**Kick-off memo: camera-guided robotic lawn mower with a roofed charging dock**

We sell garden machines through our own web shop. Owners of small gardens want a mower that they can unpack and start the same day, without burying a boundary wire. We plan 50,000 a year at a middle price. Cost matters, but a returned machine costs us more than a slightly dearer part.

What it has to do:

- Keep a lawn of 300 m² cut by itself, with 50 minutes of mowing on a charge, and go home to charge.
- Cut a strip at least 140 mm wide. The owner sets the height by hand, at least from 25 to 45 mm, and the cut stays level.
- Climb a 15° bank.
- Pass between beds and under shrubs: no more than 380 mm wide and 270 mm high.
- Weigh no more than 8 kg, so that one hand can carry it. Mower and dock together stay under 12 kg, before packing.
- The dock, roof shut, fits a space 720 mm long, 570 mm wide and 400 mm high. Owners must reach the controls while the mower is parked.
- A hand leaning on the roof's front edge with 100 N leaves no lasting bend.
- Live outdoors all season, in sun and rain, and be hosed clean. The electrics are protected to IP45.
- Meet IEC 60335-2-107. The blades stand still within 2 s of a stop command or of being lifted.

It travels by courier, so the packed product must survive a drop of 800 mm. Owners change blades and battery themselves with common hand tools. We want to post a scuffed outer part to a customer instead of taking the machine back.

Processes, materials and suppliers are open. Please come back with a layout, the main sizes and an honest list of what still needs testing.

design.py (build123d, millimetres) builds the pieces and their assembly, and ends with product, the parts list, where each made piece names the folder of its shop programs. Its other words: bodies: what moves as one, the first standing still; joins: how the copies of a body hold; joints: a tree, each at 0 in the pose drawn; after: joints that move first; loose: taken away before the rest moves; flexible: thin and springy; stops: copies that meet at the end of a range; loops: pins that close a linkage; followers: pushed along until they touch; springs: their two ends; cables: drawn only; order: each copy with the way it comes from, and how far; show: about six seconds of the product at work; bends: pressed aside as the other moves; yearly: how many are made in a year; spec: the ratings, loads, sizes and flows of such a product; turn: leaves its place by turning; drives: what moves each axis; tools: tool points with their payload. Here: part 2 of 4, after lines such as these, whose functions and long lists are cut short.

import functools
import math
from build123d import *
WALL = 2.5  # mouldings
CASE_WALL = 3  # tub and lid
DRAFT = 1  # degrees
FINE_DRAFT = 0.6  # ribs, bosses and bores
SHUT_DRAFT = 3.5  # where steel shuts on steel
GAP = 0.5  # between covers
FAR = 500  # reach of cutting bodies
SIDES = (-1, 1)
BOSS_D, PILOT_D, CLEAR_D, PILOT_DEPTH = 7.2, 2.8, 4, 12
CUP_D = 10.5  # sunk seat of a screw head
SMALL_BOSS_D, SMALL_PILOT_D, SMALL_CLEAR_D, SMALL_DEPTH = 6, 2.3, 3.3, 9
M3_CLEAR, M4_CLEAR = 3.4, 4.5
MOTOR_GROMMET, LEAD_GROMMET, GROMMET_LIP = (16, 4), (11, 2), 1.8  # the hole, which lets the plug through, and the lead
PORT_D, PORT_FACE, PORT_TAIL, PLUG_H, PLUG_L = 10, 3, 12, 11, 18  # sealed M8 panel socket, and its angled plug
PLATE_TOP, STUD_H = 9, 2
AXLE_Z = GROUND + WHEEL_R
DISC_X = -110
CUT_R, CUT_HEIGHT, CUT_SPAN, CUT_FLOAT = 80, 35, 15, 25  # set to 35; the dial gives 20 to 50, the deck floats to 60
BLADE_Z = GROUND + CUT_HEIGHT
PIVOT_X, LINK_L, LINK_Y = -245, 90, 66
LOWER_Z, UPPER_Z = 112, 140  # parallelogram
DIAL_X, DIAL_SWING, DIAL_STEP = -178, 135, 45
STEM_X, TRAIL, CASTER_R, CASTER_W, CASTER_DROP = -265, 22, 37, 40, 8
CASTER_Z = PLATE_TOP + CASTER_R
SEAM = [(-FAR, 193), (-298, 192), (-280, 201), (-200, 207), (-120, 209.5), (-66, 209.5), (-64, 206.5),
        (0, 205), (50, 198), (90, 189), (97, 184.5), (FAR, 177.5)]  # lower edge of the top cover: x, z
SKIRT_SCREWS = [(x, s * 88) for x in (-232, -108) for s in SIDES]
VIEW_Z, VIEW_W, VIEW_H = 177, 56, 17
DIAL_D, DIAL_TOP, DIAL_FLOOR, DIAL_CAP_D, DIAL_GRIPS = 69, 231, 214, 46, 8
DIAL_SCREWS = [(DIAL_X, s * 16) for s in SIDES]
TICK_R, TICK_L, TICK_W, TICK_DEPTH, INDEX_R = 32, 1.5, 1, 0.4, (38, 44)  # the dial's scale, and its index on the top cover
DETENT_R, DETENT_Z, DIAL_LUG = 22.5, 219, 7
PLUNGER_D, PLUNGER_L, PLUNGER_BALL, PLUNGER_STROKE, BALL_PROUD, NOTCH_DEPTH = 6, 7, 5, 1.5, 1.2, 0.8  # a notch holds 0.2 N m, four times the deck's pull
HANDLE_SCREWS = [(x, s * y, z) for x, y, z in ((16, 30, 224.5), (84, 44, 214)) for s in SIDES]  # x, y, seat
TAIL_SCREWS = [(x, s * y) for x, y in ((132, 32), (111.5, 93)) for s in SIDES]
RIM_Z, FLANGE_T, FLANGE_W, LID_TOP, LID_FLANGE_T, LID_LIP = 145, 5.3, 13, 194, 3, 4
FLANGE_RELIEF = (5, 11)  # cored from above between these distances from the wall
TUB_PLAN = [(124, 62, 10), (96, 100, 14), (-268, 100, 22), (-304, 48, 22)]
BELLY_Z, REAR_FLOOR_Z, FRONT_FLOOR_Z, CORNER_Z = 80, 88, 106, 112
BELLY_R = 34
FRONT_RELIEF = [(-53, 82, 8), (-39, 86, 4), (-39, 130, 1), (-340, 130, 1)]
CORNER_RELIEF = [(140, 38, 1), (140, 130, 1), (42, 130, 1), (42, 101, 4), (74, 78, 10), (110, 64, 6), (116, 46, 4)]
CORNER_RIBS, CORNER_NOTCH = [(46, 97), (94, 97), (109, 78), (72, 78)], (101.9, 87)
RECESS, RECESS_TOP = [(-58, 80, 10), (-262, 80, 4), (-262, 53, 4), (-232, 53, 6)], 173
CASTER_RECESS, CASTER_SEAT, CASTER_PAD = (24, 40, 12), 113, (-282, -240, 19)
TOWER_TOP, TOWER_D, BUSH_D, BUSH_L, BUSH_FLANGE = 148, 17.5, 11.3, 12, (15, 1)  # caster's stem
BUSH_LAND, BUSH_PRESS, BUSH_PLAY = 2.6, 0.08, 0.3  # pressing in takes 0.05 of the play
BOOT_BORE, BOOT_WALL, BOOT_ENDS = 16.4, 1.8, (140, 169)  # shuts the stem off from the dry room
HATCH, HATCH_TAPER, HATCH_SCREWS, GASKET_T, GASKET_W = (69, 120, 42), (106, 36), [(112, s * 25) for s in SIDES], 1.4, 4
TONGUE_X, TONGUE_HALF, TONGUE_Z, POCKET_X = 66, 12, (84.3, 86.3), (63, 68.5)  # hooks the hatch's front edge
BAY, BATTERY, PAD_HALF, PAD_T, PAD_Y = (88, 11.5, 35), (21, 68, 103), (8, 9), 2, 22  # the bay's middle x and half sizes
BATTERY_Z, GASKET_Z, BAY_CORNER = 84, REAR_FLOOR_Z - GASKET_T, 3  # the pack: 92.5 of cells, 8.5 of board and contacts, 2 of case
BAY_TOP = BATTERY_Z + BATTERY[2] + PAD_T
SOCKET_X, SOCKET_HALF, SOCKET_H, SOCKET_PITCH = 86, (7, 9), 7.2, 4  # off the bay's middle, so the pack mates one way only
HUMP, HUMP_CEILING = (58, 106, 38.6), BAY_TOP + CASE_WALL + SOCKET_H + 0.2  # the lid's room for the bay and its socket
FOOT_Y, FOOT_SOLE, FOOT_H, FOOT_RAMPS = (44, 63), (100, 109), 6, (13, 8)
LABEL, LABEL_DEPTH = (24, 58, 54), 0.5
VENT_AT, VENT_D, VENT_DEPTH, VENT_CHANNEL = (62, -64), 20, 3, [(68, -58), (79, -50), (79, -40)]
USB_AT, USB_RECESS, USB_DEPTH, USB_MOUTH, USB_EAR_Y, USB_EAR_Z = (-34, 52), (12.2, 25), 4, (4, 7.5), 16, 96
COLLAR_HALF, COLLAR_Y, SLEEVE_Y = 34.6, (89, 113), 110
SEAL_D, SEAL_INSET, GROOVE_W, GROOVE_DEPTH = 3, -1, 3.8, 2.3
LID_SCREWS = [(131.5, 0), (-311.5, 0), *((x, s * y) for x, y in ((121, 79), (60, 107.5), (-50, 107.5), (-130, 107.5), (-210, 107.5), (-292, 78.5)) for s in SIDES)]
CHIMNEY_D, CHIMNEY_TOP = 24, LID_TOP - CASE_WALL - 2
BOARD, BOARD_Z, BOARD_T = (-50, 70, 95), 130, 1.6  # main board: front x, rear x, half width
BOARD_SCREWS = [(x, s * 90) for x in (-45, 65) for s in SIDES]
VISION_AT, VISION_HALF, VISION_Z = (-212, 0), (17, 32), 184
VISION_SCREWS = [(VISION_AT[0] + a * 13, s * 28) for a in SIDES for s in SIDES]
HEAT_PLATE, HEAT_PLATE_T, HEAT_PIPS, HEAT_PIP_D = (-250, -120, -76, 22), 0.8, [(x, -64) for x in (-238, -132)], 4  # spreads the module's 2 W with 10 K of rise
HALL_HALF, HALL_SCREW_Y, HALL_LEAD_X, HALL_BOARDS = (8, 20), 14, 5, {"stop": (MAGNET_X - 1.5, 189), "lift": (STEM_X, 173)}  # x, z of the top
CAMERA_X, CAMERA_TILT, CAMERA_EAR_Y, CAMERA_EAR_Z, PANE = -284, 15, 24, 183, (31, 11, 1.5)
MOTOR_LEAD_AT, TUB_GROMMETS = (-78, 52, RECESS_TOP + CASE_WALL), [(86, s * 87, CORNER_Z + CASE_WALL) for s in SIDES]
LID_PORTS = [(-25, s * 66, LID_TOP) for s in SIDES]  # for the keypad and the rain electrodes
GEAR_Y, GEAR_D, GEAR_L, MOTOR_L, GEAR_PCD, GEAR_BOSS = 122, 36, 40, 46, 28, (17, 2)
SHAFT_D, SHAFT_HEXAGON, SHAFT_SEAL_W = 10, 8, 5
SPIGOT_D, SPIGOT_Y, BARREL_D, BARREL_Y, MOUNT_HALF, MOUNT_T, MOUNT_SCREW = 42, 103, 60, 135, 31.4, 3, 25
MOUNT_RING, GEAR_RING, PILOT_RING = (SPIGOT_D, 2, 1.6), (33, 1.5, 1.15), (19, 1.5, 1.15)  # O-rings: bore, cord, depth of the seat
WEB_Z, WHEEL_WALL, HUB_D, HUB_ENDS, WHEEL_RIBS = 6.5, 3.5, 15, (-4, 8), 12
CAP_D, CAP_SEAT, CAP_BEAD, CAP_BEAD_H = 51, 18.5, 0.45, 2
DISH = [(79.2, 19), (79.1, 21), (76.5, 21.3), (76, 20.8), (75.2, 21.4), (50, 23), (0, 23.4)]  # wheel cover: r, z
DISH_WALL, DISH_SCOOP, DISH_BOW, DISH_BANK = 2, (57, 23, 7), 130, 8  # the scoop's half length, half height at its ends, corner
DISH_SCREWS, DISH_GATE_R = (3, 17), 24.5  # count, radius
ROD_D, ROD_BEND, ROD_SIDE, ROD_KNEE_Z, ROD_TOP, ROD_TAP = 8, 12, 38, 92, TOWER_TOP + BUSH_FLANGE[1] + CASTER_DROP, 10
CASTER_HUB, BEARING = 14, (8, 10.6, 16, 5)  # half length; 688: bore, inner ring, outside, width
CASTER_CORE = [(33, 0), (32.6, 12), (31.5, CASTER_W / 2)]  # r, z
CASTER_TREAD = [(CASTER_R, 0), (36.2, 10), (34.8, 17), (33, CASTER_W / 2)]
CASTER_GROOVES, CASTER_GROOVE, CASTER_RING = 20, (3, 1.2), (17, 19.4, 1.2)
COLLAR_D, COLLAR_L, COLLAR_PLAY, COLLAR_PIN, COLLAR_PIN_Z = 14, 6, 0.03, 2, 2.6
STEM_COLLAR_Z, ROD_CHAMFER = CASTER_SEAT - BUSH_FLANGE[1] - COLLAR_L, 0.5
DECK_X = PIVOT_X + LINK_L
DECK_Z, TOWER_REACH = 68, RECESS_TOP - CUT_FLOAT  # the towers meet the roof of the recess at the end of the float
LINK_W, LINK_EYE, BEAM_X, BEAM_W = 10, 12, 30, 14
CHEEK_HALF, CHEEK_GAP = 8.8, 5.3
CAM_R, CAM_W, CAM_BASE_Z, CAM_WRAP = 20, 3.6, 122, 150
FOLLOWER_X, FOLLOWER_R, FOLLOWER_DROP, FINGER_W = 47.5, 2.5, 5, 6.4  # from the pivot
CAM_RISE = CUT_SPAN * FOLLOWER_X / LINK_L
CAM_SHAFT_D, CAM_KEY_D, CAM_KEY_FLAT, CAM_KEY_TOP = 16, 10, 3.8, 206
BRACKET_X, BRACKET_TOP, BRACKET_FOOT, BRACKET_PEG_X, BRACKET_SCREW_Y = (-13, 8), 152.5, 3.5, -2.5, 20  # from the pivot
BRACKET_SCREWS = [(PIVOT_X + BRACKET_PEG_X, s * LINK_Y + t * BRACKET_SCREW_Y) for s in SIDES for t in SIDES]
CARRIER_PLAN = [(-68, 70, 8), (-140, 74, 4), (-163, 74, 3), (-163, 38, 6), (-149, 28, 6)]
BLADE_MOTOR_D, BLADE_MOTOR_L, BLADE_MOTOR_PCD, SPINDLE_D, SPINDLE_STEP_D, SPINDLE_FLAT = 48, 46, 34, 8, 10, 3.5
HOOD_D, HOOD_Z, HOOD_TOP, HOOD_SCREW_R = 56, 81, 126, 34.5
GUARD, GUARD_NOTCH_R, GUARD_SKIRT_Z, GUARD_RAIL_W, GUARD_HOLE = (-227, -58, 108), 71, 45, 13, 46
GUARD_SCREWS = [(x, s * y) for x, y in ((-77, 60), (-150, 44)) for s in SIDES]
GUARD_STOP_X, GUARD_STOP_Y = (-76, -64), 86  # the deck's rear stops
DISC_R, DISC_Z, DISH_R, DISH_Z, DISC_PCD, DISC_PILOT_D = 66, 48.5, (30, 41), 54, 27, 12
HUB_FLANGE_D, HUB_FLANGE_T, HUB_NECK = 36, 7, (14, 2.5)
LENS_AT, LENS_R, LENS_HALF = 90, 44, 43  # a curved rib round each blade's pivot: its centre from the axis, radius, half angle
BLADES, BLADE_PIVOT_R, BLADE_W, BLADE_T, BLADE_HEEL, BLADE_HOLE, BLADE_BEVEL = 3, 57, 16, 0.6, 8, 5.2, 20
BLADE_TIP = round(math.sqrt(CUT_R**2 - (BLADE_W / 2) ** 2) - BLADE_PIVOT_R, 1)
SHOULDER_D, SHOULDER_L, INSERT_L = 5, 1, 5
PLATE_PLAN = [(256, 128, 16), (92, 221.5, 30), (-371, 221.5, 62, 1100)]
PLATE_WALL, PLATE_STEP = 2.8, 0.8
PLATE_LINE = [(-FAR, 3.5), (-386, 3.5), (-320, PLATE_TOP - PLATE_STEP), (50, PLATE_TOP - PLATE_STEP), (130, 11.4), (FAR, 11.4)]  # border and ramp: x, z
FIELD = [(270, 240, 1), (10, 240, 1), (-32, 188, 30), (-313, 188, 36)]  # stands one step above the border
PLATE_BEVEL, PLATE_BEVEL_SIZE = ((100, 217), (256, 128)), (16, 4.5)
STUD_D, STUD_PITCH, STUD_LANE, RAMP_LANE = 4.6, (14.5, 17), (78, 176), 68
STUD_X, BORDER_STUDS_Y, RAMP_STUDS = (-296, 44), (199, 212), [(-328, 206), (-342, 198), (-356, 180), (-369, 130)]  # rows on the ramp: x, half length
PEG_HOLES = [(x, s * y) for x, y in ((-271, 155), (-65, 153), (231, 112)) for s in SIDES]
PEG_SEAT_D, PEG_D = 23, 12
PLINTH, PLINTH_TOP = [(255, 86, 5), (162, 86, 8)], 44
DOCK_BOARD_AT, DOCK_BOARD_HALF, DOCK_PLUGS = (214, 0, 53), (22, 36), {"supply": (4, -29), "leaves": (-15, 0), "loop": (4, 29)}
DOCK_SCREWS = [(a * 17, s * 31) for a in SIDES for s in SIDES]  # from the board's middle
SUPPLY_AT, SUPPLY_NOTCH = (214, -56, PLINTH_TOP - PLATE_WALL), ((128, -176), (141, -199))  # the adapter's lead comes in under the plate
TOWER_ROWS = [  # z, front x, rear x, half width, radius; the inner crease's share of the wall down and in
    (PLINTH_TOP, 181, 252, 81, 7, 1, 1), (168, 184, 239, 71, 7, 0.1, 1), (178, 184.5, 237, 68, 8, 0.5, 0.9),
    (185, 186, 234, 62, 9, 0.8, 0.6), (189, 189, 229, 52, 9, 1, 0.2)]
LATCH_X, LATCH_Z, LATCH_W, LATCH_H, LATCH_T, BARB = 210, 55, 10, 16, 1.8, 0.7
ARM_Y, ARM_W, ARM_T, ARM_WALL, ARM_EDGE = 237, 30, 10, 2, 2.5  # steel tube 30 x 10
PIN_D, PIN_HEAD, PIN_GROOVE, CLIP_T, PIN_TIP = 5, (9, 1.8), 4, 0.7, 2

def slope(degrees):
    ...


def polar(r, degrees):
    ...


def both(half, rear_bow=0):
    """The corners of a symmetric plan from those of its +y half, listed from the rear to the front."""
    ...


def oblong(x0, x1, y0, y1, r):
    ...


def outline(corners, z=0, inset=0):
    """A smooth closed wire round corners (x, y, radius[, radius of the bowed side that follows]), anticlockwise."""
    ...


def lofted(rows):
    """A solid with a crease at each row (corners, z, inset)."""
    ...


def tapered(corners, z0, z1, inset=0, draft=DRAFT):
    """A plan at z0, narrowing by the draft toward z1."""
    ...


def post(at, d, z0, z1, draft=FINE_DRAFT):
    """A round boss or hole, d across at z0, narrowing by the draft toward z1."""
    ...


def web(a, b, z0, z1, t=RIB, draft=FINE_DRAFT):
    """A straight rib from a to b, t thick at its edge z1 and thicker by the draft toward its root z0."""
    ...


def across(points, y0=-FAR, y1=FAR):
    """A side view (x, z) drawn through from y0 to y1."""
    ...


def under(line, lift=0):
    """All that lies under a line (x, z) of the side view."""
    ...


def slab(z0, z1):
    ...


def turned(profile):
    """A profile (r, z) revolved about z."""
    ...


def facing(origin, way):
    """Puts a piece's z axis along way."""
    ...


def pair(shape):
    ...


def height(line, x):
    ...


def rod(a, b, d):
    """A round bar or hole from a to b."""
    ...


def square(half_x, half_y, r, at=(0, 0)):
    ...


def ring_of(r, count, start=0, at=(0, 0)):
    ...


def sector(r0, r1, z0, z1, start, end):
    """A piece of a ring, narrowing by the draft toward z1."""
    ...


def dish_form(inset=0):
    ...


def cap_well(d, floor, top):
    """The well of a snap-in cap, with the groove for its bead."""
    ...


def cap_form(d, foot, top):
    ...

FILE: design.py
def make_wheel_cover():
    with BuildPart() as cover:
        add(dish_form())
        add(turned([(0, 0), (90, 0), (90, DISH[0][1]), (62, DISH[0][1]), (62, 9), (0, 9)]), mode=Mode.SUBTRACT)
        add(dish_form(DISH_WALL), mode=Mode.SUBTRACT)
        add(post((0, 0), CAP_D + 5, DISH[-1][1], WEB_Z) - (slab(CAP_SEAT - 1, FAR) - dish_form(1)))
        add(cap_well(CAP_D, WEB_Z + WALL, 24), mode=Mode.SUBTRACT)
        add([post((0, 0), HUB_D + 0.3, 0, 12, 0), *(post(at, SMALL_CLEAR_D, 0, 12, 0) for at in ring_of(DISH_SCREWS[1], DISH_SCREWS[0], 15))], mode=Mode.SUBTRACT)
    return cover.part


def make_wheel_cap():
    with BuildPart() as cap:
        add(cap_form(CAP_D, WEB_Z + WALL, CAP_SEAT + 0.5))
    return cap.part


# ================================================================ chassis
def bay_plan():
    return square(*BAY[1:], BAY_CORNER, (BAY[0], 0))


def tub_form(inset=0):
    """The tub's outside, or with an inset the room in it."""
    plan, lean = both(TUB_PLAN), (RIM_Z - BELLY_Z) * slope(DRAFT)
    body = lofted([(plan, BELLY_Z + inset, lean + 3 + 0.4 * inset), (plan, BELLY_Z + 3 + 0.4 * inset, lean + inset), (plan, RIM_Z + inset, inset)])
    pocket = lambda corners, top, share=1: tapered(corners, top + inset, 60, -inset * share, -DRAFT)  # open from below
    bulge_z = BELLY_Z + BELLY_R - 0.2
    rear = under([(0, REAR_FLOOR_Z + inset), (200, REAR_FLOOR_Z + inset)]) - rod((0, -FAR, bulge_z), (0, FAR, bulge_z), 2 * (BELLY_R - inset))
    foot = lambda k: (oblong(FOOT_SOLE[0] - k * FOOT_RAMPS[0], FOOT_SOLE[1] + k * FOOT_RAMPS[1], FOOT_Y[0] + inset - k / 2, FOOT_Y[1] - inset + k / 2, 1), REAR_FLOOR_Z + (k - 1) * FOOT_H + inset, 0)
    feet = pair(lofted([foot(0), foot(1.2)]))
    body = body - rear.cut(*feet)
    for cutter in (pocket(both(FRONT_RELIEF), FRONT_FLOOR_Z), pocket(both(RECESS), RECESS_TOP), *pair(pocket(CORNER_RELIEF, CORNER_Z))):
        body -= cutter
    return body.cut(pocket(square(*CASTER_RECESS, (STEM_X - 3, 0)), CASTER_SEAT), pocket(bay_plan(), BAY_TOP), pocket(square(*USB_RECESS, 12, USB_AT), BELLY_Z + USB_DEPTH, 0.6),
                    post(VENT_AT, VENT_D + 2 * inset, REAR_FLOOR_Z + VENT_DEPTH + inset, 60, -DRAFT))


def axle_frame(side):
    """z points out along the axle, from the middle of the mower."""
    return facing((0, 0, AXLE_Z), (0, side, 0))


def mount_screws():
    return [(a * MOUNT_SCREW, b * MOUNT_SCREW) for a in SIDES for b in SIDES]


def collar_band(inset):
    """The side view of the band round a motor mount."""
    half = COLLAR_HALF - inset
    corners = [(half + 0.7, RIM_Z - 2), (half, AXLE_Z - 28), (half - 7 + 0.6 * inset, AXLE_Z - half)]
    return across(corners + [(-x, z) for x, z in reversed(corners)])


def collar_pocket(side):
    """The pocket for a motor mount, as its side core forms it: its room, the sleeve and bosses that stand in it, and their bores."""
    floor, frame = TUB_PLAN[1][1] + 0.4, axle_frame(side)
    half, top = MOUNT_HALF + 0.6, RIM_Z - FLANGE_T + 0.3 - AXLE_Z
    corners = [(half, side * half, 6), (-half, side * half, 6), (-half, -side * top, 0.5), (half, -side * top, 0.5)]
    room = tapered(corners[::side], floor, 200, draft=-FINE_DRAFT)
    standing = [post((0, 0), SPIGOT_D + 8.6, floor - 1, SLEEVE_Y), *(post(at, BOSS_D, floor - 1, SLEEVE_Y) for at in mount_screws())]
    bores = [post((0, 0), SPIGOT_D + 0.3, floor - 6, SLEEVE_Y + 1, -0.5), post((0, 0), SPIGOT_D + 2.5 * MOUNT_RING[1], SLEEVE_Y - MOUNT_RING[2], SLEEVE_Y + 1, 0),
             *(post(at, PILOT_D, SLEEVE_Y + 1, floor - 1.2) for at in mount_screws())]
    return frame * room, [frame * s for s in standing], [frame * b for b in bores]


def tongue_pocket():
    """The slot for the hatch's tongue, as its side core forms it."""
    low, high = TONGUE_Z
    return across([(TONGUE_X - 0.6, low), (200, low), (200, high + 0.3), (TONGUE_X - 0.6, high + 0.3)], -TONGUE_HALF - 0.4, TONGUE_HALF + 0.4)


def grommet_hole(at, grommet):
    return post(at, grommet[0], at[2], at[2] - CASE_WALL, 0)


def make_tub():
    plan, stem, dial = both(TUB_PLAN), (STEM_X, 0), (DIAL_X, 0)
    roof, usb_roof, board_floor = RECESS_TOP + CASE_WALL, BELLY_Z + USB_DEPTH + CASE_WALL, {-1: FRONT_FLOOR_Z + CASE_WALL, 1: CORNER_Z + CASE_WALL}
    with BuildPart() as tub:
        add(tub_form())
        # the recess of the deck and the battery bay rise above the rim
        add([tapered(both(RECESS), roof, RIM_Z - 10, -CASE_WALL, -DRAFT) - tapered(both(RECESS), RECESS_TOP, 60, 0, -DRAFT),
             tapered(bay_plan(), BAY_TOP + CASE_WALL, RIM_Z - 10, -CASE_WALL, -DRAFT) - tapered(bay_plan(), BAY_TOP, 60, 0, -DRAFT)])
        add(tapered(plan, RIM_Z, RIM_Z - FLANGE_T, -FLANGE_W) - tapered(plan, RIM_Z + 1, 100, 1, 0))
        add(pair(collar_band(0) & tapered(oblong(-50, 50, *COLLAR_Y, 1), RIM_Z - 2, 60, 0.1, 0.5)))
        add(tub_form(CASE_WALL), mode=Mode.SUBTRACT)
        add(pair(collar_band(CASE_WALL) & tapered(oblong(-50, 50, COLLAR_Y[0] + CASE_WALL + 0.4, COLLAR_Y[0] + 6.8, 1), REAR_FLOOR_Z + 6, 60, draft=0.5)), mode=Mode.SUBTRACT)
        for side in SIDES:
            room, standing, bores = collar_pocket(side)
            add(room.cut(*standing), mode=Mode.SUBTRACT)
            add(bores, mode=Mode.SUBTRACT)
        # groove for the lid's seal, with a full wall under it; outside it the flange is cored between the screws
        relief = tapered(plan, RIM_Z - GROOVE_DEPTH, RIM_Z + 1, -FLANGE_RELIEF[1], -DRAFT) - tapered(plan, RIM_Z - 3, RIM_Z + 2, -FLANGE_RELIEF[0])
        add(relief.cut(*(post(at, 10, RIM_Z - 3, RIM_Z + 2) for at in LID_SCREWS)), mode=Mode.SUBTRACT)
        add(tapered(plan, RIM_Z - GROOVE_DEPTH, RIM_Z + 1, SEAL_INSET - GROOVE_W / 2, -DRAFT) - tapered(plan, RIM_Z - 3, RIM_Z + 2, SEAL_INSET + GROOVE_W / 2), mode=Mode.SUBTRACT)
        # caster tower, the dial's chimney, ribs
        add([post(stem, TOWER_D, CASTER_SEAT + 1, TOWER_TOP), post(dial, CHIMNEY_D, RECESS_TOP + 1, CHIMNEY_TOP)])
        add([web((STEM_X - 18, 0), (STEM_X + 18, 0), CASTER_SEAT + 1, TOWER_TOP - 12), web((STEM_X, -30), (STEM_X, 30), CASTER_SEAT + 1, TOWER_TOP - 12)])
        add(web((BOARD[0] + 14, 0), (6, 0), BELLY_Z + 1, BOARD_Z))
        add(web((BELLY_R - 4, 0), (BOARD[1] - 22, 0), REAR_FLOOR_Z + 1, BOARD_Z))
        notch = post(CORNER_NOTCH, 7, REAR_FLOOR_Z, REAR_FLOOR_Z + 13, 3)  # for the charge lead
        add([rib for a, b in zip(CORNER_RIBS, CORNER_RIBS[1:]) for rib in pair(web(a, b, CORNER_Z + 1, REAR_FLOOR_Z + 4) - notch)])
        pad = tapered(oblong(*CASTER_PAD[:2], -CASTER_PAD[2], CASTER_PAD[2], 9), CASTER_SEAT + 0.5, CASTER_SEAT - 1.2, draft=20)
        add(pad - post(stem, BUSH_FLANGE[0] + 3, CASTER_SEAT - 2, CASTER_SEAT + 1, 10))
        # bosses: place, foot, top, outside, pilot
        bosses = [(at, board_floor[1 if at[0] > 0 else -1], BOARD_Z, SMALL_BOSS_D, SMALL_PILOT_D) for at in BOARD_SCREWS]
        bosses += [(at, roof, VISION_Z, SMALL_BOSS_D, SMALL_PILOT_D) for at in VISION_SCREWS]
        bosses += [((USB_AT[0], USB_AT[1] + s * USB_EAR_Y), usb_roof, USB_EAR_Z, SMALL_BOSS_D, SMALL_PILOT_D) for s in SIDES]
        add([post(at, d, top, foot - 1, -FINE_DRAFT) for at, foot, top, d, _ in bosses])
        # screws from outside end in blind bosses, and the brackets' pegs in blind sockets
        blind = [(at, REAR_FLOOR_Z) for at in HATCH_SCREWS] + [(at, FRONT_FLOOR_Z) for at in BRACKET_SCREWS]
        pegs = [(PIVOT_X + BRACKET_PEG_X, s * LINK_Y) for s in SIDES]
        add([post(at, BOSS_D, z + 1, z + PILOT_DEPTH + 2) for at, z in blind] + [post(at, BOSS_D + 4.4, RECESS_TOP + 1, RECESS_TOP - 5) for at in pegs])
        add(tapered(oblong(*POCKET_X, -TONGUE_HALF - 3, TONGUE_HALF + 3, 1), TONGUE_Z[0] - 2, REAR_FLOOR_Z + 1, 0.1, -DRAFT))
        holes = [post(at, pilot, top, foot - 0.8) for at, foot, top, _, pilot in bosses]
        holes += [tongue_pocket(), *(post(at, PILOT_D, z, z + PILOT_DEPTH) for at, z in blind)]
        holes += [post(stem, BUSH_D - BUSH_PRESS, CASTER_SEAT, CASTER_SEAT + BUSH_L, 0), post(stem, BUSH_D - BUSH_PRESS, TOWER_TOP, TOWER_TOP - BUSH_L, 0), post(stem, BUSH_D - 0.8, CASTER_SEAT, TOWER_TOP)]
        holes += [post(dial, CAM_SHAFT_D + 0.5, RECESS_TOP, CHIMNEY_TOP, 0.5), post(VENT_AT, 3, REAR_FLOOR_Z, REAR_FLOOR_Z + 8, 0)]
        holes += [post(at, CLEAR_D, RIM_Z - FLANGE_T, RIM_Z) for at in LID_SCREWS]
        holes += [post(at, BOSS_D - 0.1, RECESS_TOP, RECESS_TOP - 6, -2) for at in pegs]
        holes += [grommet_hole(MOTOR_LEAD_AT, MOTOR_GROMMET), *(grommet_hole(at, LEAD_GROMMET) for at in TUB_GROMMETS)]
        holes += [tapered(square(*SOCKET_HALF, 3, (SOCKET_X, 0)), BAY_TOP - 1, BAY_TOP + 4, draft=0), tapered(square(*USB_MOUTH, 1.5, USB_AT), BELLY_Z, usb_roof + 1, draft=0)]
        holes += [tapered(oblong(LABEL[0], LABEL[1], -LABEL[2], LABEL[2], 1), REAR_FLOOR_Z - 1, REAR_FLOOR_Z + LABEL_DEPTH, draft=0)]
        holes += [web(a, b, REAR_FLOOR_Z - 1, REAR_FLOOR_Z + 1, 3, 10) for a, b in zip(VENT_CHANNEL, VENT_CHANNEL[1:])]
        add(holes, mode=Mode.SUBTRACT)
    return tub.part


def lid_window():
    """The camera's opening and the bed of its pane."""
    frame = facing((TUB_PLAN[-1][0] + 1.2, 0, VIEW_Z), (-1, 0, 0))
    return frame * (tapered(square(PANE[0] - 5, PANE[1] - 3, 2), -3, 1, draft=-DRAFT) + tapered(square(PANE[0] + 0.3, PANE[1] + 0.3, 3), 0, 70, draft=-DRAFT))


def make_lid():
    plan, flange_top, ceiling = both(TUB_PLAN), RIM_Z + LID_FLANGE_T, LID_TOP - CASE_WALL
    form = lambda inset: lofted([(plan, RIM_Z - inset, inset), (plan, LID_TOP - 3 - 0.4 * inset, 0.8 + inset), (plan, LID_TOP - inset, 3.8 + 0.4 * inset)])
    hump = lambda out: tapered(oblong(*HUMP[:2], -HUMP[2], HUMP[2], 6), HUMP_CEILING + out, ceiling - 1, -out, -DRAFT)
    with BuildPart() as lid:
        add(form(0))
        add(tapered(plan, RIM_Z - LID_LIP, flange_top, -FLANGE_W - 2.3))
        add(hump(CASE_WALL))
        add([tapered(plan, RIM_Z, RIM_Z - LID_LIP - 1, -FLANGE_W - 0.3, -3), form(CASE_WALL), hump(0)], mode=Mode.SUBTRACT)
        # bosses: place, foot, free end, or for the hanging ones place, free end; then their pilots
        standing = [(at, LID_TOP, DIAL_FLOOR - WALL) for at in DIAL_SCREWS] + [(at, LID_TOP, at[2] - WALL) for at in HANDLE_SCREWS]
        standing += [(at, flange_top, height(SEAM, at[0]) - GAP - WALL - 0.06) for at in TAIL_SCREWS]
        hanging = [((CAMERA_X, s * CAMERA_EAR_Y), CAMERA_EAR_Z) for s in SIDES] + [((x, s * HALL_SCREW_Y), z) for x, z in HALL_BOARDS.values() for s in SIDES]
        add([post(at, BOSS_D + (0.8 if at in HANDLE_SCREWS else -0.4), top, foot - 1, -FINE_DRAFT) for at, foot, top in standing])
        add([post(at, SMALL_BOSS_D, end, ceiling + 1, -FINE_DRAFT) for at, end in hanging])
        add([post(at, SMALL_BOSS_D + 0.4, LID_TOP - 1, end + SMALL_DEPTH + 1.5) for at, end in hanging if end + SMALL_DEPTH > LID_TOP])  # keeps their pilots blind
        add([post(at, BOSS_D, flange_top - 1, RIM_Z + PILOT_DEPTH) for at in LID_SCREWS] + [post(at, BOSS_D, ceiling + 1, LID_TOP - PILOT_DEPTH - 2) for at in SKIRT_SCREWS])
        add([post((DIAL_X, 0), CAM_KEY_D + 7, LID_TOP - 1, LID_TOP + 1.5), *(post(at, HEAT_PIP_D - 0.3, ceiling + 1, ceiling - 2, 3) for at in HEAT_PIPS)])
        holes = [post(at, PILOT_D, top, top - PILOT_DEPTH) for at, _, top in standing]
        holes += [post(at, CLEAR_D, foot - LID_FLANGE_T, top - PILOT_DEPTH - 2) for at, foot, top in standing]  # cored from below
        holes += [post(at, SMALL_PILOT_D, end, end + SMALL_DEPTH) for at, end in hanging]
        holes += [post(at, PILOT_D, RIM_Z, RIM_Z + PILOT_DEPTH - 2) for at in LID_SCREWS] + [post(at, PILOT_D, LID_TOP, LID_TOP - PILOT_DEPTH) for at in SKIRT_SCREWS]
        holes += [post((DIAL_X, 0), CAM_KEY_D + 0.6, ceiling, LID_TOP + 2), lid_window(), *(post(at, PORT_D + 0.2, LID_TOP, ceiling, 0) for at in LID_PORTS)]
        add(holes, mode=Mode.SUBTRACT)
    return lid.part


def make_heat_plate():
    """Taped under the lid; it stops short of the module's aerial."""
    x0, x1, y0, y1 = HEAT_PLATE
    with BuildPart() as plate:
        with BuildSketch():
            with Locations(((x0 + x1) / 2, (y0 + y1) / 2)):
                RectangleRounded(x1 - x0, y1 - y0, 6)
            with Locations((DIAL_X, 0)):
                Circle(CHIMNEY_D / 2 + 1.5, mode=Mode.SUBTRACT)
            with Locations(*HEAT_PIPS):
                Circle(HEAT_PIP_D / 2, mode=Mode.SUBTRACT)
        extrude(amount=HEAT_PLATE_T)
    return plate.part


def make_lid_seal():
    """A round cord that lies on the floor of the tub's groove; the lid squeezes it by 23%."""
    path = outline(both(TUB_PLAN), SEAL_D / 2, SEAL_INSET)
    with BuildPart() as seal:
        with BuildSketch(Plane(path @ 0, z_dir=path % 0)):
            Circle(SEAL_D / 2)
        sweep(path=path)
    return seal.part


def make_hatch():
    """Closes the battery bay, hooked in front and screwed behind; a frame presses the gasket and ribs carry the pack."""
    x0, x1, half = HATCH
    plan, seat = both([(x1, HATCH_TAPER[1], 4), (HATCH_TAPER[0], half, 12), (x0, half, 4)]), GASKET_Z
    with BuildPart() as hatch:
        add(tapered(plan, REAR_FLOOR_Z - 0.3, BELLY_Z, draft=2))
        (low, high), rim = TONGUE_Z, REAR_FLOOR_Z - 0.3
        add(across([(TONGUE_X, low + 0.8), (TONGUE_X + 0.8, low), (x0 + 1, low), (x0 + 1, rim), (x0 - 0.1, rim), (x0 - 0.2, high), (TONGUE_X, high)], -TONGUE_HALF, TONGUE_HALF))
        add(tapered(plan, BELLY_Z + WALL, REAR_FLOOR_Z, 1.6, -DRAFT), mode=Mode.SUBTRACT)
        add(tapered(bay_plan(), BELLY_Z + 1, seat, -GASKET_W - 0.8) - tapered(bay_plan(), BELLY_Z, seat + 1, -2.4, -DRAFT))
        add([web((BAY[0] - BAY[1] - 3, y), (BAY[0] + BAY[1] + 3, y), BELLY_Z + 1, BATTERY_Z) for y in (-20, 0, 20)])
        add([post(at, 12, BELLY_Z + 1, REAR_FLOOR_Z) for at in HATCH_SCREWS] + [web((x + 3, y), (x1 - 1, y), BELLY_Z + 1, rim, 8) for x, y in HATCH_SCREWS])
        add([hole for at in HATCH_SCREWS for hole in (post(at, 8.4, BELLY_Z, REAR_FLOOR_Z - WALL), post(at, CLEAR_D, BELLY_Z, REAR_FLOOR_Z, 0))], mode=Mode.SUBTRACT)
    return hatch.part


def gasket_plans():
    return [square(BAY[1] + out, BAY[2] + out, BAY_CORNER + out) for out in (GASKET_W + 1, 1.8)]


def make_hatch_gasket():
    outer, inner = gasket_plans()
    with BuildPart() as gasket:
        add(tapered(outer, 0, 2, draft=0))
        add(tapered(inner, 0, 2, draft=0), mode=Mode.SUBTRACT)
    return gasket.part


def make_chimney_gasket():
    with BuildPart() as gasket:
        with BuildSketch():
            Circle(CHIMNEY_D / 2)
            Circle(CAM_SHAFT_D / 2 + 0.5, mode=Mode.SUBTRACT)
        extrude(amount=3)
    return gasket.part


def make_usb_cap():
    with BuildPart() as cap:
        add(tapered(square(USB_RECESS[0] - 2.5, USB_RECESS[1] - 4, 8), 0, -2.5, draft=5))
        add(tapered(square(USB_MOUTH[0] + 0.25, USB_MOUTH[1] + 0.25, 1.75), 0, CASE_WALL - 0.2, draft=0))
        add(tapered(square(USB_MOUTH[0] - 1.3, USB_MOUTH[1] - 1.3, 1), 0, CASE_WALL, draft=-DRAFT), mode=Mode.SUBTRACT)
        add(tapered(square(3.5, 3, 2, (0, USB_RECESS[1] - 4)), 0, -1.2, draft=5))  # finger tab
    return cap.part


def make_main_board():
    x0, x1, half = BOARD
    with BuildPart() as board:
        with BuildSketch():
            with Locations(((x0 + x1) / 2, 0)):
                RectangleRounded(x1 - x0, 2 * half, 3)
            with Locations(*BOARD_SCREWS):
                Circle(1.6, mode=Mode.SUBTRACT)
        extrude(amount=BOARD_T)
    return board.part


def make_hall_board():
    with BuildPart() as board:
        with BuildSketch():
            RectangleRounded(2 * HALL_HALF[0], 2 * HALL_HALF[1], 3)
            with Locations(*((0, s * HALL_SCREW_Y) for s in SIDES)):
                Circle(1.6, mode=Mode.SUBTRACT)
        extrude(amount=BOARD_T)
    return board.part


def make_dock_board():
    with BuildPart() as board:
        with BuildSketch():
            RectangleRounded(2 * DOCK_BOARD_HALF[0], 2 * DOCK_BOARD_HALF[1], 3)
            with Locations(*DOCK_SCREWS):
                Circle(1.6, mode=Mode.SUBTRACT)
        extrude(amount=BOARD_T)
    return board.part


def make_motor_mount():
    """Carries a gearmotor and its shaft seal; z runs out along the axle from the middle of the mower."""
    face, bore, r = SLEEVE_Y + MOUNT_T, GEAR_D / 2 + 0.3, BARREL_D / 2
    nose = GEAR_Y + GEAR_BOSS[1] + SHAFT_SEAL_W + 0.5
    with BuildPart() as mount:
        add(tapered(square(MOUNT_HALF, MOUNT_HALF, 6), SLEEVE_Y, face))
        add(turned([(0, SPIGOT_Y), (SPIGOT_D / 2 - 0.5, SPIGOT_Y), (SPIGOT_D / 2, SPIGOT_Y + 1), (SPIGOT_D / 2, face), (SPIGOT_D / 2 - 0.2, GEAR_Y + MOUNT_T),
                    (GEAR_BOSS[0] / 2 + 2.3, GEAR_Y + MOUNT_T), (GEAR_BOSS[0] / 2 + 2.2, nose), (0, nose)]))
        add(turned([(r - WALL, face - 1), (r, face - 1), (r - 0.3, BARREL_Y), (r - WALL + 0.3, BARREL_Y)]))
        add([web((0, s * (r - 0.6)), (0, s * (r + 2)), BARREL_Y + 1, face, 0.8) for s in SIDES], mode=Mode.SUBTRACT)  # drain grooves
        add([post((0, 0), 2 * bore, GEAR_Y, SPIGOT_Y, -0.7), post((0, 0), GEAR_BOSS[0], GEAR_Y, nose, 0)], mode=Mode.SUBTRACT)
        # O-rings outside and inside the screw holes seal them off from the dry room and from the gearbox's bearing
        add([post((0, 0), d + 2.4 * cord, GEAR_Y, GEAR_Y + depth, 0) - post((0, 0), d - 0.2, GEAR_Y, nose, 0) for d, cord, depth in (GEAR_RING, PILOT_RING)], mode=Mode.SUBTRACT)
        add([post(at, M3_CLEAR, GEAR_Y, GEAR_Y + MOUNT_T, 0) for at in ring_of(GEAR_PCD / 2, 4, 45)], mode=Mode.SUBTRACT)
        add([post(at, CLEAR_D, SLEEVE_Y, face, 0) for at in mount_screws()], mode=Mode.SUBTRACT)
    return mount.part


# ================================================================ caster
def rod_path():
    """The caster's rod from the top of its stem to the end of its axle; the stem is the z axis."""
    return [(0, 0, ROD_TOP), (0, 0, ROD_KNEE_Z), (0, ROD_SIDE, ROD_KNEE_Z), (-TRAIL, ROD_SIDE, CASTER_Z), (-TRAIL, -CASTER_HUB, CASTER_Z)]


def rod_pins():
    """The middle and direction of each collar's pin, which lies in the plane where the rod is bent least."""
    return [((0, 0, STEM_COLLAR_Z + COLLAR_PIN_Z), (0, 1, 0)), ((-TRAIL, CASTER_HUB + COLLAR_L - COLLAR_PIN_Z, CASTER_Z), (1, 0, 0))]

def make_caster_rod():
    path, depth = rod_path(), ROD_TAP
    with BuildPart() as caster:
        with BuildLine():
            FilletPolyline(*path, radius=ROD_BEND)
        with BuildSketch(Plane.XY.offset(ROD_TOP)):
            Circle(ROD_D / 2)
        sweep()
        for end, way in ((path[0], (0, 0, 1)), (path[-1], (0, -1, 0))):  # tapped M4
            add(facing(end, way) * turned([(0, 0), (2, 0), (2, -depth), (1.65, -depth), (1.65, -depth - 2), (0, -depth - 3)]), mode=Mode.SUBTRACT)
            add(facing(end, way) * turned([(ROD_D / 2 - ROD_CHAMFER, 0), (ROD_D / 2 + 1, 0), (ROD_D / 2 + 1, -1 - ROD_CHAMFER)]), mode=Mode.SUBTRACT)
        add([facing(at, way) * post((0, 0), COLLAR_PIN, -ROD_D, ROD_D, 0) for at, way in rod_pins()], mode=Mode.SUBTRACT)
    return caster.part


def collar_profile():
    bore, r, nose = (ROD_D + COLLAR_PLAY) / 2, COLLAR_D / 2, BEARING[1] / 2
    return [(bore, 0.3), (bore + 0.3, 0), (r - 0.4, 0), (r, 0.4), (r, COLLAR_L - 1.2), (nose, COLLAR_L - 0.5), (nose, COLLAR_L), (bore + 0.3, COLLAR_L), (bore, COLLAR_L - 0.3)]


def make_caster_collar():
    """Slips over the rod without marking it, and is pinned."""
    with BuildPart() as collar:
        add(turned(collar_profile()))
        add(rod((0, -COLLAR_D, COLLAR_PIN_Z), (0, COLLAR_D, COLLAR_PIN_Z), COLLAR_PIN), mode=Mode.SUBTRACT)
    return collar.part


def make_stem_bush():
    """The land under its flange grips the seat and carries the stem; the rest has draft."""
    (flange, t), bore, r = BUSH_FLANGE, (ROD_D + BUSH_PLAY) / 2, BUSH_D / 2
    lean = (BUSH_L - BUSH_LAND - t - 1) * slope(0.8)
    with BuildPart() as bush:
        add(turned([(bore, t - 0.4), (bore + 0.4, t), (flange / 2, t), (flange / 2, 0), (r, 0), (r, -BUSH_LAND), (r - lean, t + 1 - BUSH_L), (r - 0.45, t - BUSH_L),
                    (bore + 0.3, t - BUSH_L), (bore + lean, t + 0.5 - BUSH_L), (bore, -BUSH_LAND)]))
    return bush.part


def make_caster_wheel():
    """Closed on its outer side, open and ribbed toward the rod."""
    half, hub, inside = CASTER_W / 2, BEARING[2] / 2 + 2.3, CASTER_CORE[0][0] - 3.2
    seat, grip, back = CASTER_HUB - BEARING[3], BEARING[2] / 2 - 0.05, CASTER_HUB - WALL
    bore = grip + 0.2
    rim = [*CASTER_CORE, (inside + 0.4, half)]
    boring = [(bore + 0.5, CASTER_HUB), (bore + 0.1, CASTER_HUB - 0.4), (bore, seat), (grip - 1.2, seat), (grip - 1.35, 0)]
    other_end = lambda points: [(r, -z) for r, z in reversed(points) if z]
    with BuildPart() as wheel:
        add(turned([*rim, (inside, CASTER_HUB), *boring, *other_end(boring), (hub, -CASTER_HUB), (hub + 0.4, back), (inside - 0.2, back), *other_end(rim)]))
        r0, r1, high = CASTER_RING
        add(turned([(r0, CASTER_HUB - 0.5), (r1, CASTER_HUB - 0.5), (r1 - 0.4, CASTER_HUB + high), (r0 + 0.4, CASTER_HUB + high)]))
        ribs = [web((hub - 1, 0), (inside + 1, 0), back + 1, -seat, 1.2)]
        ribs += [post((grip + 0.8, 0), 1.6, s * (seat - 0.5), s * (CASTER_HUB - 0.8), 0) for s in SIDES]  # crush ribs centre the bearings; collar and washer hold them in
        with PolarLocations(0, 6, 30):
            add(ribs)
    return wheel.part


def make_stem_boot():
    """A soft cap, stretched over the caster's tower."""
    foot, top = BOOT_ENDS
    with BuildPart() as boot:
        add(post((0, 0), BOOT_BORE + 2 * BOOT_WALL, foot, top))
        add([post((0, 0), BOOT_BORE, foot, top - BOOT_WALL), post((0, 0), BOOT_BORE + 1.2, foot, foot + 1.4, 30)], mode=Mode.SUBTRACT)
    return boot.part


def make_caster_tyre():
    upper, (width, depth) = [*CASTER_TREAD, *reversed(CASTER_CORE)], CASTER_GROOVE
    with BuildPart() as tyre:
        add(turned(upper + [(r, -z) for r, z in reversed(upper) if z]))
        with PolarLocations(CASTER_R - depth + width / 2, CASTER_GROOVES, 180 / CASTER_GROOVES):
            Cylinder(width / 2, CASTER_W, mode=Mode.SUBTRACT)
    return tyre.part


# ================================================================ cutting deck
def pin_holes(x, ys, zs, d=PIN_D + 0.1, reach=60):
    """Cross holes at x through the cheeks at each y, running out to that side."""
    return [rod((x, y - math.copysign(CHEEK_HALF + 1, y or 1), z), (x, y + math.copysign(reach, y or 1), z), d) for y in ys for z in zs]


def link_holes():
    return [hole for x in (0, LINK_L) for hole in pin_holes(x, (-LINK_Y, LINK_Y), [0], PIN_D + 0.25)]


def make_lower_link():
    """An H of two arms and a beam, hollow from below; the origin lies on the front pivot."""
    r, half = LINK_EYE / 2, LINK_W / 2
    waist = lambda plan: lofted([(plan, -r, 0.1), (plan, 0, 0), (plan, r, 0.1)])
    with BuildPart() as link:
        with BuildSketch(Plane.XZ):
            with Locations((LINK_L / 2, 0)):
                SlotCenterToCenter(LINK_L, LINK_EYE)
        extrude(amount=100, both=True)
        add(waist(square(BEAM_W / 2, LINK_Y, 1, (BEAM_X, 0))).fuse(*pair(waist(oblong(-10, LINK_L + 10, LINK_Y - half, LINK_Y + half, 1)))), mode=Mode.INTERSECT)
        hollows = [oblong(4.6, LINK_L - 4.6, LINK_Y - half + WALL, LINK_Y + half - WALL, 1)]
        hollows += [oblong(BEAM_X - BEAM_W / 2 + WALL, BEAM_X + BEAM_W / 2 - WALL, y, y + 28, 1.5) for y in (1, LINK_Y - half - 29)]
        add([h for plan in hollows for h in pair(tapered(plan, -r - 1, r - WALL))], mode=Mode.SUBTRACT)
        add(link_holes(), mode=Mode.SUBTRACT)
    return link.part


def make_upper_link():
    """The same H with a finger that rests on the height cam."""
    centre, body = FOLLOWER_R - FOLLOWER_DROP, make_lower_link()
    with BuildPart() as link:
        add(body)
        add(tapered(oblong(BEAM_X + BEAM_W / 2 - 1, FOLLOWER_X + FOLLOWER_R + 0.3, -FINGER_W / 2, FINGER_W / 2, 1), 0, LINK_EYE / 2))
        with Locations((FOLLOWER_X, 0, centre)):
            Sphere(FOLLOWER_R, arc_size2=0, align=(Align.CENTER, Align.CENTER, Align.MAX))
            Cylinder(FOLLOWER_R, -centre, align=(Align.CENTER, Align.CENTER, Align.MIN))
    return link.part


def bracket_mouth():
    """All that lies behind the fork's open side, which leans so that the mould's halves shut on it."""
    return across([(BRACKET_X[1] - (z - UPPER_Z) * slope(SHUT_DRAFT), z) for z in (90, 180)] + [(40, 180), (40, 90)], -40, 40)


def bracket_slot():
    x0, x1 = BRACKET_X
    return tapered(oblong(x0 + 3.4, x1 + 8, -CHEEK_GAP, CHEEK_GAP, 1), BRACKET_TOP - WALL, FRONT_FLOOR_Z - 4, draft=-0.5)


def make_pivot_bracket():
    """A fork for the front ends of both links, pegged at the top and screwed on from below; the origin lies under the pivots."""
    (x0, x1), sole, peg = BRACKET_X, FRONT_FLOOR_Z - BRACKET_FOOT, (BRACKET_PEG_X, 0)
    with BuildPart() as bracket:
        add(tapered(oblong(x0, x1 + 6, -CHEEK_HALF, CHEEK_HALF, 2.5), FRONT_FLOOR_Z, BRACKET_TOP, draft=0.5))
        add(tapered(oblong(x0 - 3, x1 + 6, -BRACKET_SCREW_Y - 5, BRACKET_SCREW_Y + 5, 2), sole, FRONT_FLOOR_Z))
        add([bracket_slot(), bracket_mouth()], mode=Mode.SUBTRACT)
        add(post(peg, BOSS_D, BRACKET_TOP - 1, RECESS_TOP - 0.5))
        add([post(peg, PILOT_D, RECESS_TOP, BRACKET_TOP), *(post((peg[0], s * BRACKET_SCREW_Y), CLEAR_D, FRONT_FLOOR_Z, sole) for s in SIDES)], mode=Mode.SUBTRACT)
        add(pin_holes(0, [0], (LOWER_Z, UPPER_Z)), mode=Mode.SUBTRACT)
    return bracket.part


def carrier_holes():
    return pin_holes(DECK_X, (-LINK_Y, LINK_Y), (LOWER_Z, UPPER_Z))


def make_deck_carrier():
    disc, floor, hood = (DISC_X, 0), DECK_Z + WALL, ring_of(HOOD_SCREW_R, 3, 0, (DISC_X, 0))
    with BuildPart() as carrier:
        add(tapered(both(CARRIER_PLAN), DECK_Z, floor + 6))
        add(tapered(both(CARRIER_PLAN), floor, floor + 7, 2, -DRAFT), mode=Mode.SUBTRACT)
        fork = tapered(oblong(DECK_X - 7, DECK_X + 10.6, LINK_Y - CHEEK_HALF, LINK_Y + CHEEK_HALF, 2.5), DECK_Z, TOWER_REACH, draft=0.5)
        add(pair(fork) + pair(web((DECK_X + 9, LINK_Y), (DECK_X + 36, LINK_Y), floor - 1, floor + 30)))
        add(pair(tapered(oblong(DECK_X - 12, DECK_X + 7.4, LINK_Y - CHEEK_GAP + 0.2, LINK_Y + CHEEK_GAP - 0.2, 1), floor, TOWER_REACH + 1, draft=-0.5)), mode=Mode.SUBTRACT)
        add(post(disc, HOOD_D, floor - 1, HOOD_Z) - post(disc, HOOD_D - 2 * WALL, floor - 2, HOOD_Z + 1, -FINE_DRAFT))
        add([rib for a in (55, 125) for rib in pair(Pos(DISC_X, 0, 0) * web(polar(HOOD_D / 2 - 1, a), polar(68, a), floor - 1, floor + 6))])
        add([post(at, BOSS_D, floor - 1, DECK_Z + PILOT_DEPTH + 1.5) for at in GUARD_SCREWS] + [post(at, SMALL_BOSS_D, floor - 1, HOOD_Z) for at in hood])
        holes = [post(at, PILOT_D, DECK_Z, DECK_Z + PILOT_DEPTH - 0.5) for at in GUARD_SCREWS] + [post(at, SMALL_PILOT_D, HOOD_Z, floor) for at in hood]
        holes += [post(disc, 18.2, DECK_Z, floor, 0), *(post(at, M3_CLEAR, DECK_Z, floor, 0) for at in ring_of(BLADE_MOTOR_PCD / 2, 4, 45, disc))]
        holes += [tapered(square(3, 4, 1, (x, s * 16)), floor, floor + 7, draft=-3) for x in (CARRIER_PLAN[0][0], CARRIER_PLAN[-1][0]) for s in SIDES]  # drains
        add(holes + carrier_holes(), mode=Mode.SUBTRACT)
    return carrier.part


def make_motor_hood():
    ears = ring_of(HOOD_SCREW_R, 3)
    with BuildPart() as hood:
        add(post((0, 0), HOOD_D, HOOD_Z, HOOD_TOP))
        chamfer(hood.edges().group_by(Axis.Z)[-1], 1.5)
        ear = tapered(oblong(HOOD_D / 2 - 2, HOOD_SCREW_R + 4.5, -4.5, 4.5, 4), HOOD_Z, HOOD_Z + 2)
        with PolarLocations(0, len(ears)):
            add(ear)
        add(post((0, 0), HOOD_D - 2 * WALL, HOOD_Z, HOOD_TOP - CASE_WALL), mode=Mode.SUBTRACT)
        add([grommet_hole((0, 0, HOOD_TOP), MOTOR_GROMMET), *(post(at, SMALL_CLEAR_D, HOOD_Z, HOOD_Z + 2, 0) for at in ears)], mode=Mode.SUBTRACT)
    return hood.part


def make_guard():
    x0, x1, half = GUARD
    with BuildPart() as guard:
        add(tapered(oblong(x0, x1, -half + 12, half - 12, 4), DECK_Z, DECK_Z - WALL))
        # a hollow rail along each side keeps fingers from the blades
        rail = lambda inset: lofted([(oblong(x0 + 10, x1, half - GUARD_RAIL_W, half, 5), DECK_Z, inset),
                                     (oblong(x0 + 16, x1 - 12, half - GUARD_RAIL_W, half, 5), GUARD_SKIRT_Z + inset, inset + 0.6)])
        add(pair(rail(0)))
        add(pair(rail(2)), mode=Mode.SUBTRACT)
        # two ribs meet the tub's floor at the end of the float, and keep the disc from tilting into its belly
        add(pair(web(*((x, GUARD_STOP_Y) for x in GUARD_STOP_X), DECK_Z - 1, FRONT_FLOOR_Z - CUT_FLOAT)))
        add([post((STEM_X, 0), 2 * GUARD_NOTCH_R, DECK_Z, DECK_Z - WALL, 0), post((DISC_X, 0), GUARD_HOLE, DECK_Z, DECK_Z - WALL, 0)], mode=Mode.SUBTRACT)
        add([post(at, CLEAR_D, DECK_Z, DECK_Z - WALL, 0) for at in GUARD_SCREWS], mode=Mode.SUBTRACT)
        add([post((x1 - 22, s * (half - GUARD_RAIL_W / 2)), 4, GUARD_SKIRT_Z, GUARD_SKIRT_Z + 2, 0) for s in SIDES], mode=Mode.SUBTRACT)  # drains
    return guard.part


def hub_profile():
    """From the spigot that centres the disc up to the neck; z = 0 is the face that the disc is screwed to."""
    pilot, flange, neck, top, bore = DISC_PILOT_D / 2 - 0.03, HUB_FLANGE_D / 2, HUB_NECK[0] / 2, HUB_FLANGE_T + HUB_NECK[1], SPINDLE_D / 2 + 0.01
    return [(bore, -3), (pilot - 0.5, -3), (pilot, -2.5), (pilot, 0), (flange - 0.4, 0), (flange, 0.4), (flange, HUB_FLANGE_T - 0.4), (flange - 0.4, HUB_FLANGE_T),
            (neck, HUB_FLANGE_T), (neck, top - 0.4), (neck - 0.4, top), (bore, top)]


def make_disc_hub():
    with BuildPart() as hub:
        add(turned(hub_profile()))
        add([post(at, 4, 0, HUB_FLANGE_T, 0) for at in ring_of(DISC_PCD / 2, 3, 90)], mode=Mode.SUBTRACT)  # tapped M4
        add(rod((0, 0, HUB_FLANGE_T / 2), (0, -HUB_FLANGE_D, HUB_FLANGE_T / 2), 4), mode=Mode.SUBTRACT)  # set screw M4
    return hub.part


def make_blade_disc():
    (inner, outer), seat, pilot = DISH_R, BLADE_Z + SHOULDER_L - 0.2, DISC_PILOT_D / 2
    top, lip = DISH_Z + WALL, DISC_Z - 1.2
    with BuildPart() as disc:
        add(turned([(0, top - 6), (pilot + 1.6, top - 6), (pilot + 2.2, DISH_Z), (inner, DISH_Z), (outer, DISC_Z), (DISC_R - 2, DISC_Z), (DISC_R - 1.8, lip), (DISC_R - 0.1, lip),
                    (DISC_R, DISC_Z + WALL), (outer + 0.8, DISC_Z + WALL), (inner + 0.8, top), (pilot + 0.5, top), (pilot, top - 0.5), (pilot, top - 3.6), (0, top - 3.6)]))
        pivot = (BLADE_PIVOT_R, 0)
        boss = [post(pivot, 10.4, DISC_Z + 1, seat), post(pivot, 10.4, DISC_Z + 1, seat + INSERT_L + 1.8)]
        ribs = [web(polar(r, s * a), polar(DISC_R - 1, s * b), DISC_Z + 1, lip + 0.2, 1.2) for s in SIDES for r, a, b in ((50, 14, 13), (56.5, 23, 22))]
        ribs += [Pos(LENS_AT, 0, 0) * sector(LENS_R - 0.7, LENS_R + 0.7, DISC_Z + 1, lip + 0.1, 180 - LENS_HALF, 180 + LENS_HALF)]
        with PolarLocations(0, BLADES):
            add(boss + ribs)
        add([post(at, 5, seat, seat + INSERT_L + 0.3, 0) for at in ring_of(BLADE_PIVOT_R, BLADES)], mode=Mode.SUBTRACT)
        add([post(at, M4_CLEAR, DISH_Z, top, 0) for at in ring_of(DISC_PCD / 2, 3, 90)], mode=Mode.SUBTRACT)
    return disc.part


def blade_outline():
    half, cut = BLADE_W / 2, 4
    return [(-BLADE_HEEL, -half + cut), (-BLADE_HEEL + cut, -half), (BLADE_TIP, -half), (BLADE_TIP, half), (-BLADE_HEEL + cut, half), (-BLADE_HEEL, half - cut)]


def make_blade():
    run = BLADE_T / slope(BLADE_BEVEL)
    with BuildPart() as blade:
        with BuildSketch():
            Polygon(*blade_outline(), align=None)
            Circle(BLADE_HOLE / 2, mode=Mode.SUBTRACT)
        extrude(amount=BLADE_T)
        with BuildSketch(Plane.YZ):  # both edges are ground
            Polygon((-BLADE_W / 2, 0), (BLADE_W / 2, 0), (BLADE_W / 2 - run, BLADE_T), (run - BLADE_W / 2, BLADE_T), align=None)
        extrude(amount=CUT_R, both=True, mode=Mode.INTERSECT)
    return blade.part


def pin_profile(grip):
    """A headed pin with a rolled groove for an E-clip; z = 0 lies under the head."""
    (head, high), r, groove, end = PIN_HEAD, PIN_D / 2, grip + CLIP_T + 0.05, grip + CLIP_T + PIN_TIP
    return [(0, -end), (r - 0.5, -end), (r, 0.5 - end), (r, -groove), (PIN_GROOVE / 2, -groove), (PIN_GROOVE / 2, -grip), (r, -grip), (r, 0),
            (head / 2, 0), (head / 2, high - 0.4), (head / 2 - 0.4, high), (0, high)]


LINK_GRIP, HINGE_GRIP = 2 * CHEEK_HALF + 0.2, ARM_W + 2 * WALL + 0.8


def make_link_pin():
    with BuildPart() as pin:
        add(turned(pin_profile(LINK_GRIP)))
    return pin.part


def make_hinge_pin():
    with BuildPart() as pin:
        add(turned(pin_profile(HINGE_GRIP)))
    return pin.part


# ================================================================ height dial and cam (the dial's axis is z)
def key(grow, z0, z1):
    """The D-shaped end of the cam's shaft."""
    flat, foot = CAM_KEY_FLAT + grow, LID_TOP + 1
    return post((0, 0), CAM_KEY_D + 2 * grow, z0, z1, 0.7) - across([(flat, foot), (10, foot), (10, foot + 20), (flat - 20 * slope(0.7), foot + 20)])


def make_height_cam():
    rate, ceiling = CAM_RISE / DIAL_SWING, LID_TOP - CASE_WALL - 0.4
    middle = UPPER_Z - FOLLOWER_DROP - FOLLOWER_R * (math.hypot(1, math.degrees(rate) / CAM_R) - 1)
    with BuildPart() as cam:
        # the ramp: a wall whose top edge is a helix
        def section(a):
            foot, top = CAM_BASE_Z + 1, middle + rate * (a - 180)
            root = CAM_W / 2 + (top - foot) * slope(DRAFT)
            return Wire.make_polygon([(*polar(CAM_R + r, a), z) for r, z in ((-root, foot), (root, foot), (CAM_W / 2, top), (-CAM_W / 2, top))])

        add(Solid.make_loft([section(a) for a in range(180 - CAM_WRAP, 181 + CAM_WRAP, 10)]))
        end = Plane((*polar(CAM_R, 180 + CAM_WRAP), CAM_BASE_Z + WALL), x_dir=(*polar(1, 180 + CAM_WRAP), 0), z_dir=(0, 0, 1))
        add(end * Rot(DRAFT, 0, 0) * Solid.make_box(10, 3, 30, Plane((-5, -0.1, -2))), mode=Mode.SUBTRACT)  # draft on the ramp's high end
        shaft = CAM_SHAFT_D / 2
        add(turned([(shaft + 0.4, CAM_BASE_Z), (CAM_R + 2.6, CAM_BASE_Z), (CAM_R + 2.5, CAM_BASE_Z + WALL), (shaft + 3, CAM_BASE_Z + WALL), (shaft + 2.3, RECESS_TOP - 0.8), (shaft, RECESS_TOP - 0.8),
                    (shaft - 0.25, ceiling), (0, ceiling), (0, ceiling - WALL), (shaft - 2.7, ceiling - WALL), (shaft - 2.4, RECESS_TOP - 3.3), (shaft - 0.3, RECESS_TOP - 3.3)]))
        add(key(0, ceiling - 1, CAM_KEY_TOP))
        add(post((0, 0), PILOT_D, CAM_KEY_TOP, ceiling - WALL), mode=Mode.SUBTRACT)
    return cam.part


def make_height_dial():
    r, rim, foot, well = DIAL_D / 2, DIAL_FLOOR + 2, LID_TOP + 1.5, DIAL_CAP_D / 2 + WALL
    settings = range(-DIAL_SWING, DIAL_SWING + 1, DIAL_STEP)
    with BuildPart() as dial:
        add(turned([(0, foot), (7.7, foot), (8.1, DETENT_Z), (well, DETENT_Z), (well + 0.2, DIAL_TOP - WALL), (r - 2.6, DIAL_TOP - WALL), (r - 2.2, rim), (r, rim),
                    (r - 0.3, DIAL_TOP - 1.5), (r - 1.8, DIAL_TOP), (0, DIAL_TOP)]))
        add([cap_well(DIAL_CAP_D, DETENT_Z + WALL, DIAL_TOP), post((0, 0), CUP_D, DETENT_Z + WALL, CAM_KEY_TOP + WALL, DRAFT)], mode=Mode.SUBTRACT)
        # under the well: the lug that meets the end stop, and a notch for each 5 mm of height
        add(sector(DETENT_R - 2, DETENT_R + 2, DETENT_Z + 1, DIAL_FLOOR + 1, -DIAL_LUG, DIAL_LUG))
        with Locations(*((*polar(DETENT_R, 180 + a), DETENT_Z + NOTCH_DEPTH - PLUNGER_BALL / 2) for a in settings)):
            Sphere(PLUNGER_BALL / 2, rotation=(90, 0, 0), mode=Mode.SUBTRACT)
        # a tick for each notch: the longer it is, the higher the cut
        add([web(polar(TICK_R, a), polar(TICK_R - TICK_L - k, a), DIAL_TOP + 1, DIAL_TOP - TICK_DEPTH, TICK_W, SHUT_DRAFT) for k, a in enumerate(settings)], mode=Mode.SUBTRACT)
        add([post(at, 9, DIAL_TOP - 7, DIAL_TOP + 1, -3) for at in ring_of(r + 3.4, DIAL_GRIPS, 180 / DIAL_GRIPS)], mode=Mode.SUBTRACT)
        add([key(0.1, foot - 1, CAM_KEY_TOP) - slab(0, foot), post((0, 0), CLEAR_D, CAM_KEY_TOP, CAM_KEY_TOP + WALL, 0)], mode=Mode.SUBTRACT)
    return dial.part


def make_dial_cap():
    with BuildPart() as cap:
        add(cap_form(DIAL_CAP_D, DETENT_Z + WALL, DIAL_TOP))
    return cap.part


# ================================================================ dock
def stud_places():
    (dx, dy), places = STUD_PITCH, []
    for i in range(round((STUD_X[1] - STUD_X[0]) / dx) + 1):  # the two wheel lanes and the borders
        x = (i - round(STUD_X[1] / dx)) * -dx
        places += [(x, s * y, PLATE_TOP) for y in range(STUD_LANE[0] + dy // 2 * (i % 2), STUD_LANE[1], dy) for s in SIDES]
        if x < FIELD[2][0]:
            places += [(x, s * BORDER_STUDS_Y[i % 2], height(PLATE_LINE, x)) for s in SIDES]
    for i, (x, half) in enumerate(RAMP_STUDS):  # they stand at twice the pitch in the caster's lane, which the first row leaves free
        row = [*(RAMP_LANE + (k + i % 2 / 2) * dy for k in range(10)), *(range(dy * (i % 2), RAMP_LANE - dy // 2, 2 * dy) if i else ())]
        places += [(x, y, height(PLATE_LINE, x)) for y in sorted({s * y for y in row for s in SIDES}) if abs(y) < half]
    return [p for p in places if all(math.dist(p[:2], peg) > PEG_SEAT_D / 2 + 5 for peg in PEG_HOLES)]


def plate_form(inset=0):
    low, ((x0, y0), (x1, y1)), (run, drop) = -1 if inset else 0, PLATE_BEVEL, PLATE_BEVEL_SIZE
    deck = under(PLATE_LINE, -inset + PLATE_STEP / 2) if inset else under(PLATE_LINE) + (under(PLATE_LINE, PLATE_STEP) & tapered(both(FIELD), 4, 15, -4, 45))
    top, out = PLATE_LINE[-1][1] + PLATE_STEP - inset, Vector(y0 - y1, x1 - x0).normalized()
    edge = Plane((x0, y0, top - drop), x_dir=(x1 - x0, y1 - y0, 0), z_dir=out * drop + Vector(0, 0, run))
    bevel = edge * Solid.make_box(260, 80, 20, Plane((-40, -40, 0)))
    body = (tapered(both(PLATE_PLAN), low, 14, inset, 3) & deck).cut(*pair(bevel))
    return body + tapered(both(PLINTH), low, PLINTH_TOP - inset, inset + 0.2)


def tower_side(z):
    """The inside of the tower's side wall."""
    return height([(row[0], row[3]) for row in TOWER_ROWS], z) - WALL


def latch_shadows():
    """The steel that rises through the plinth to form the underside of each barb."""
    y, half = tower_side(LATCH_Z + 3) - 0.2, LATCH_W / 2 - 0.8
    return pair(lofted([(oblong(LATCH_X - half - g, LATCH_X + half + g, y - g, y + 2.6 + g, 0.4), z, 0) for z, g in ((PLINTH_TOP - 5, (LATCH_Z - PLINTH_TOP + 5) * slope(SHUT_DRAFT)), (LATCH_Z, 0))]))


def supply_notch():
    """Lets the adapter's lead in through the plate's rim."""
    return web(*SUPPLY_NOTCH, -1, 4.2, 4.2, SHUT_DRAFT)
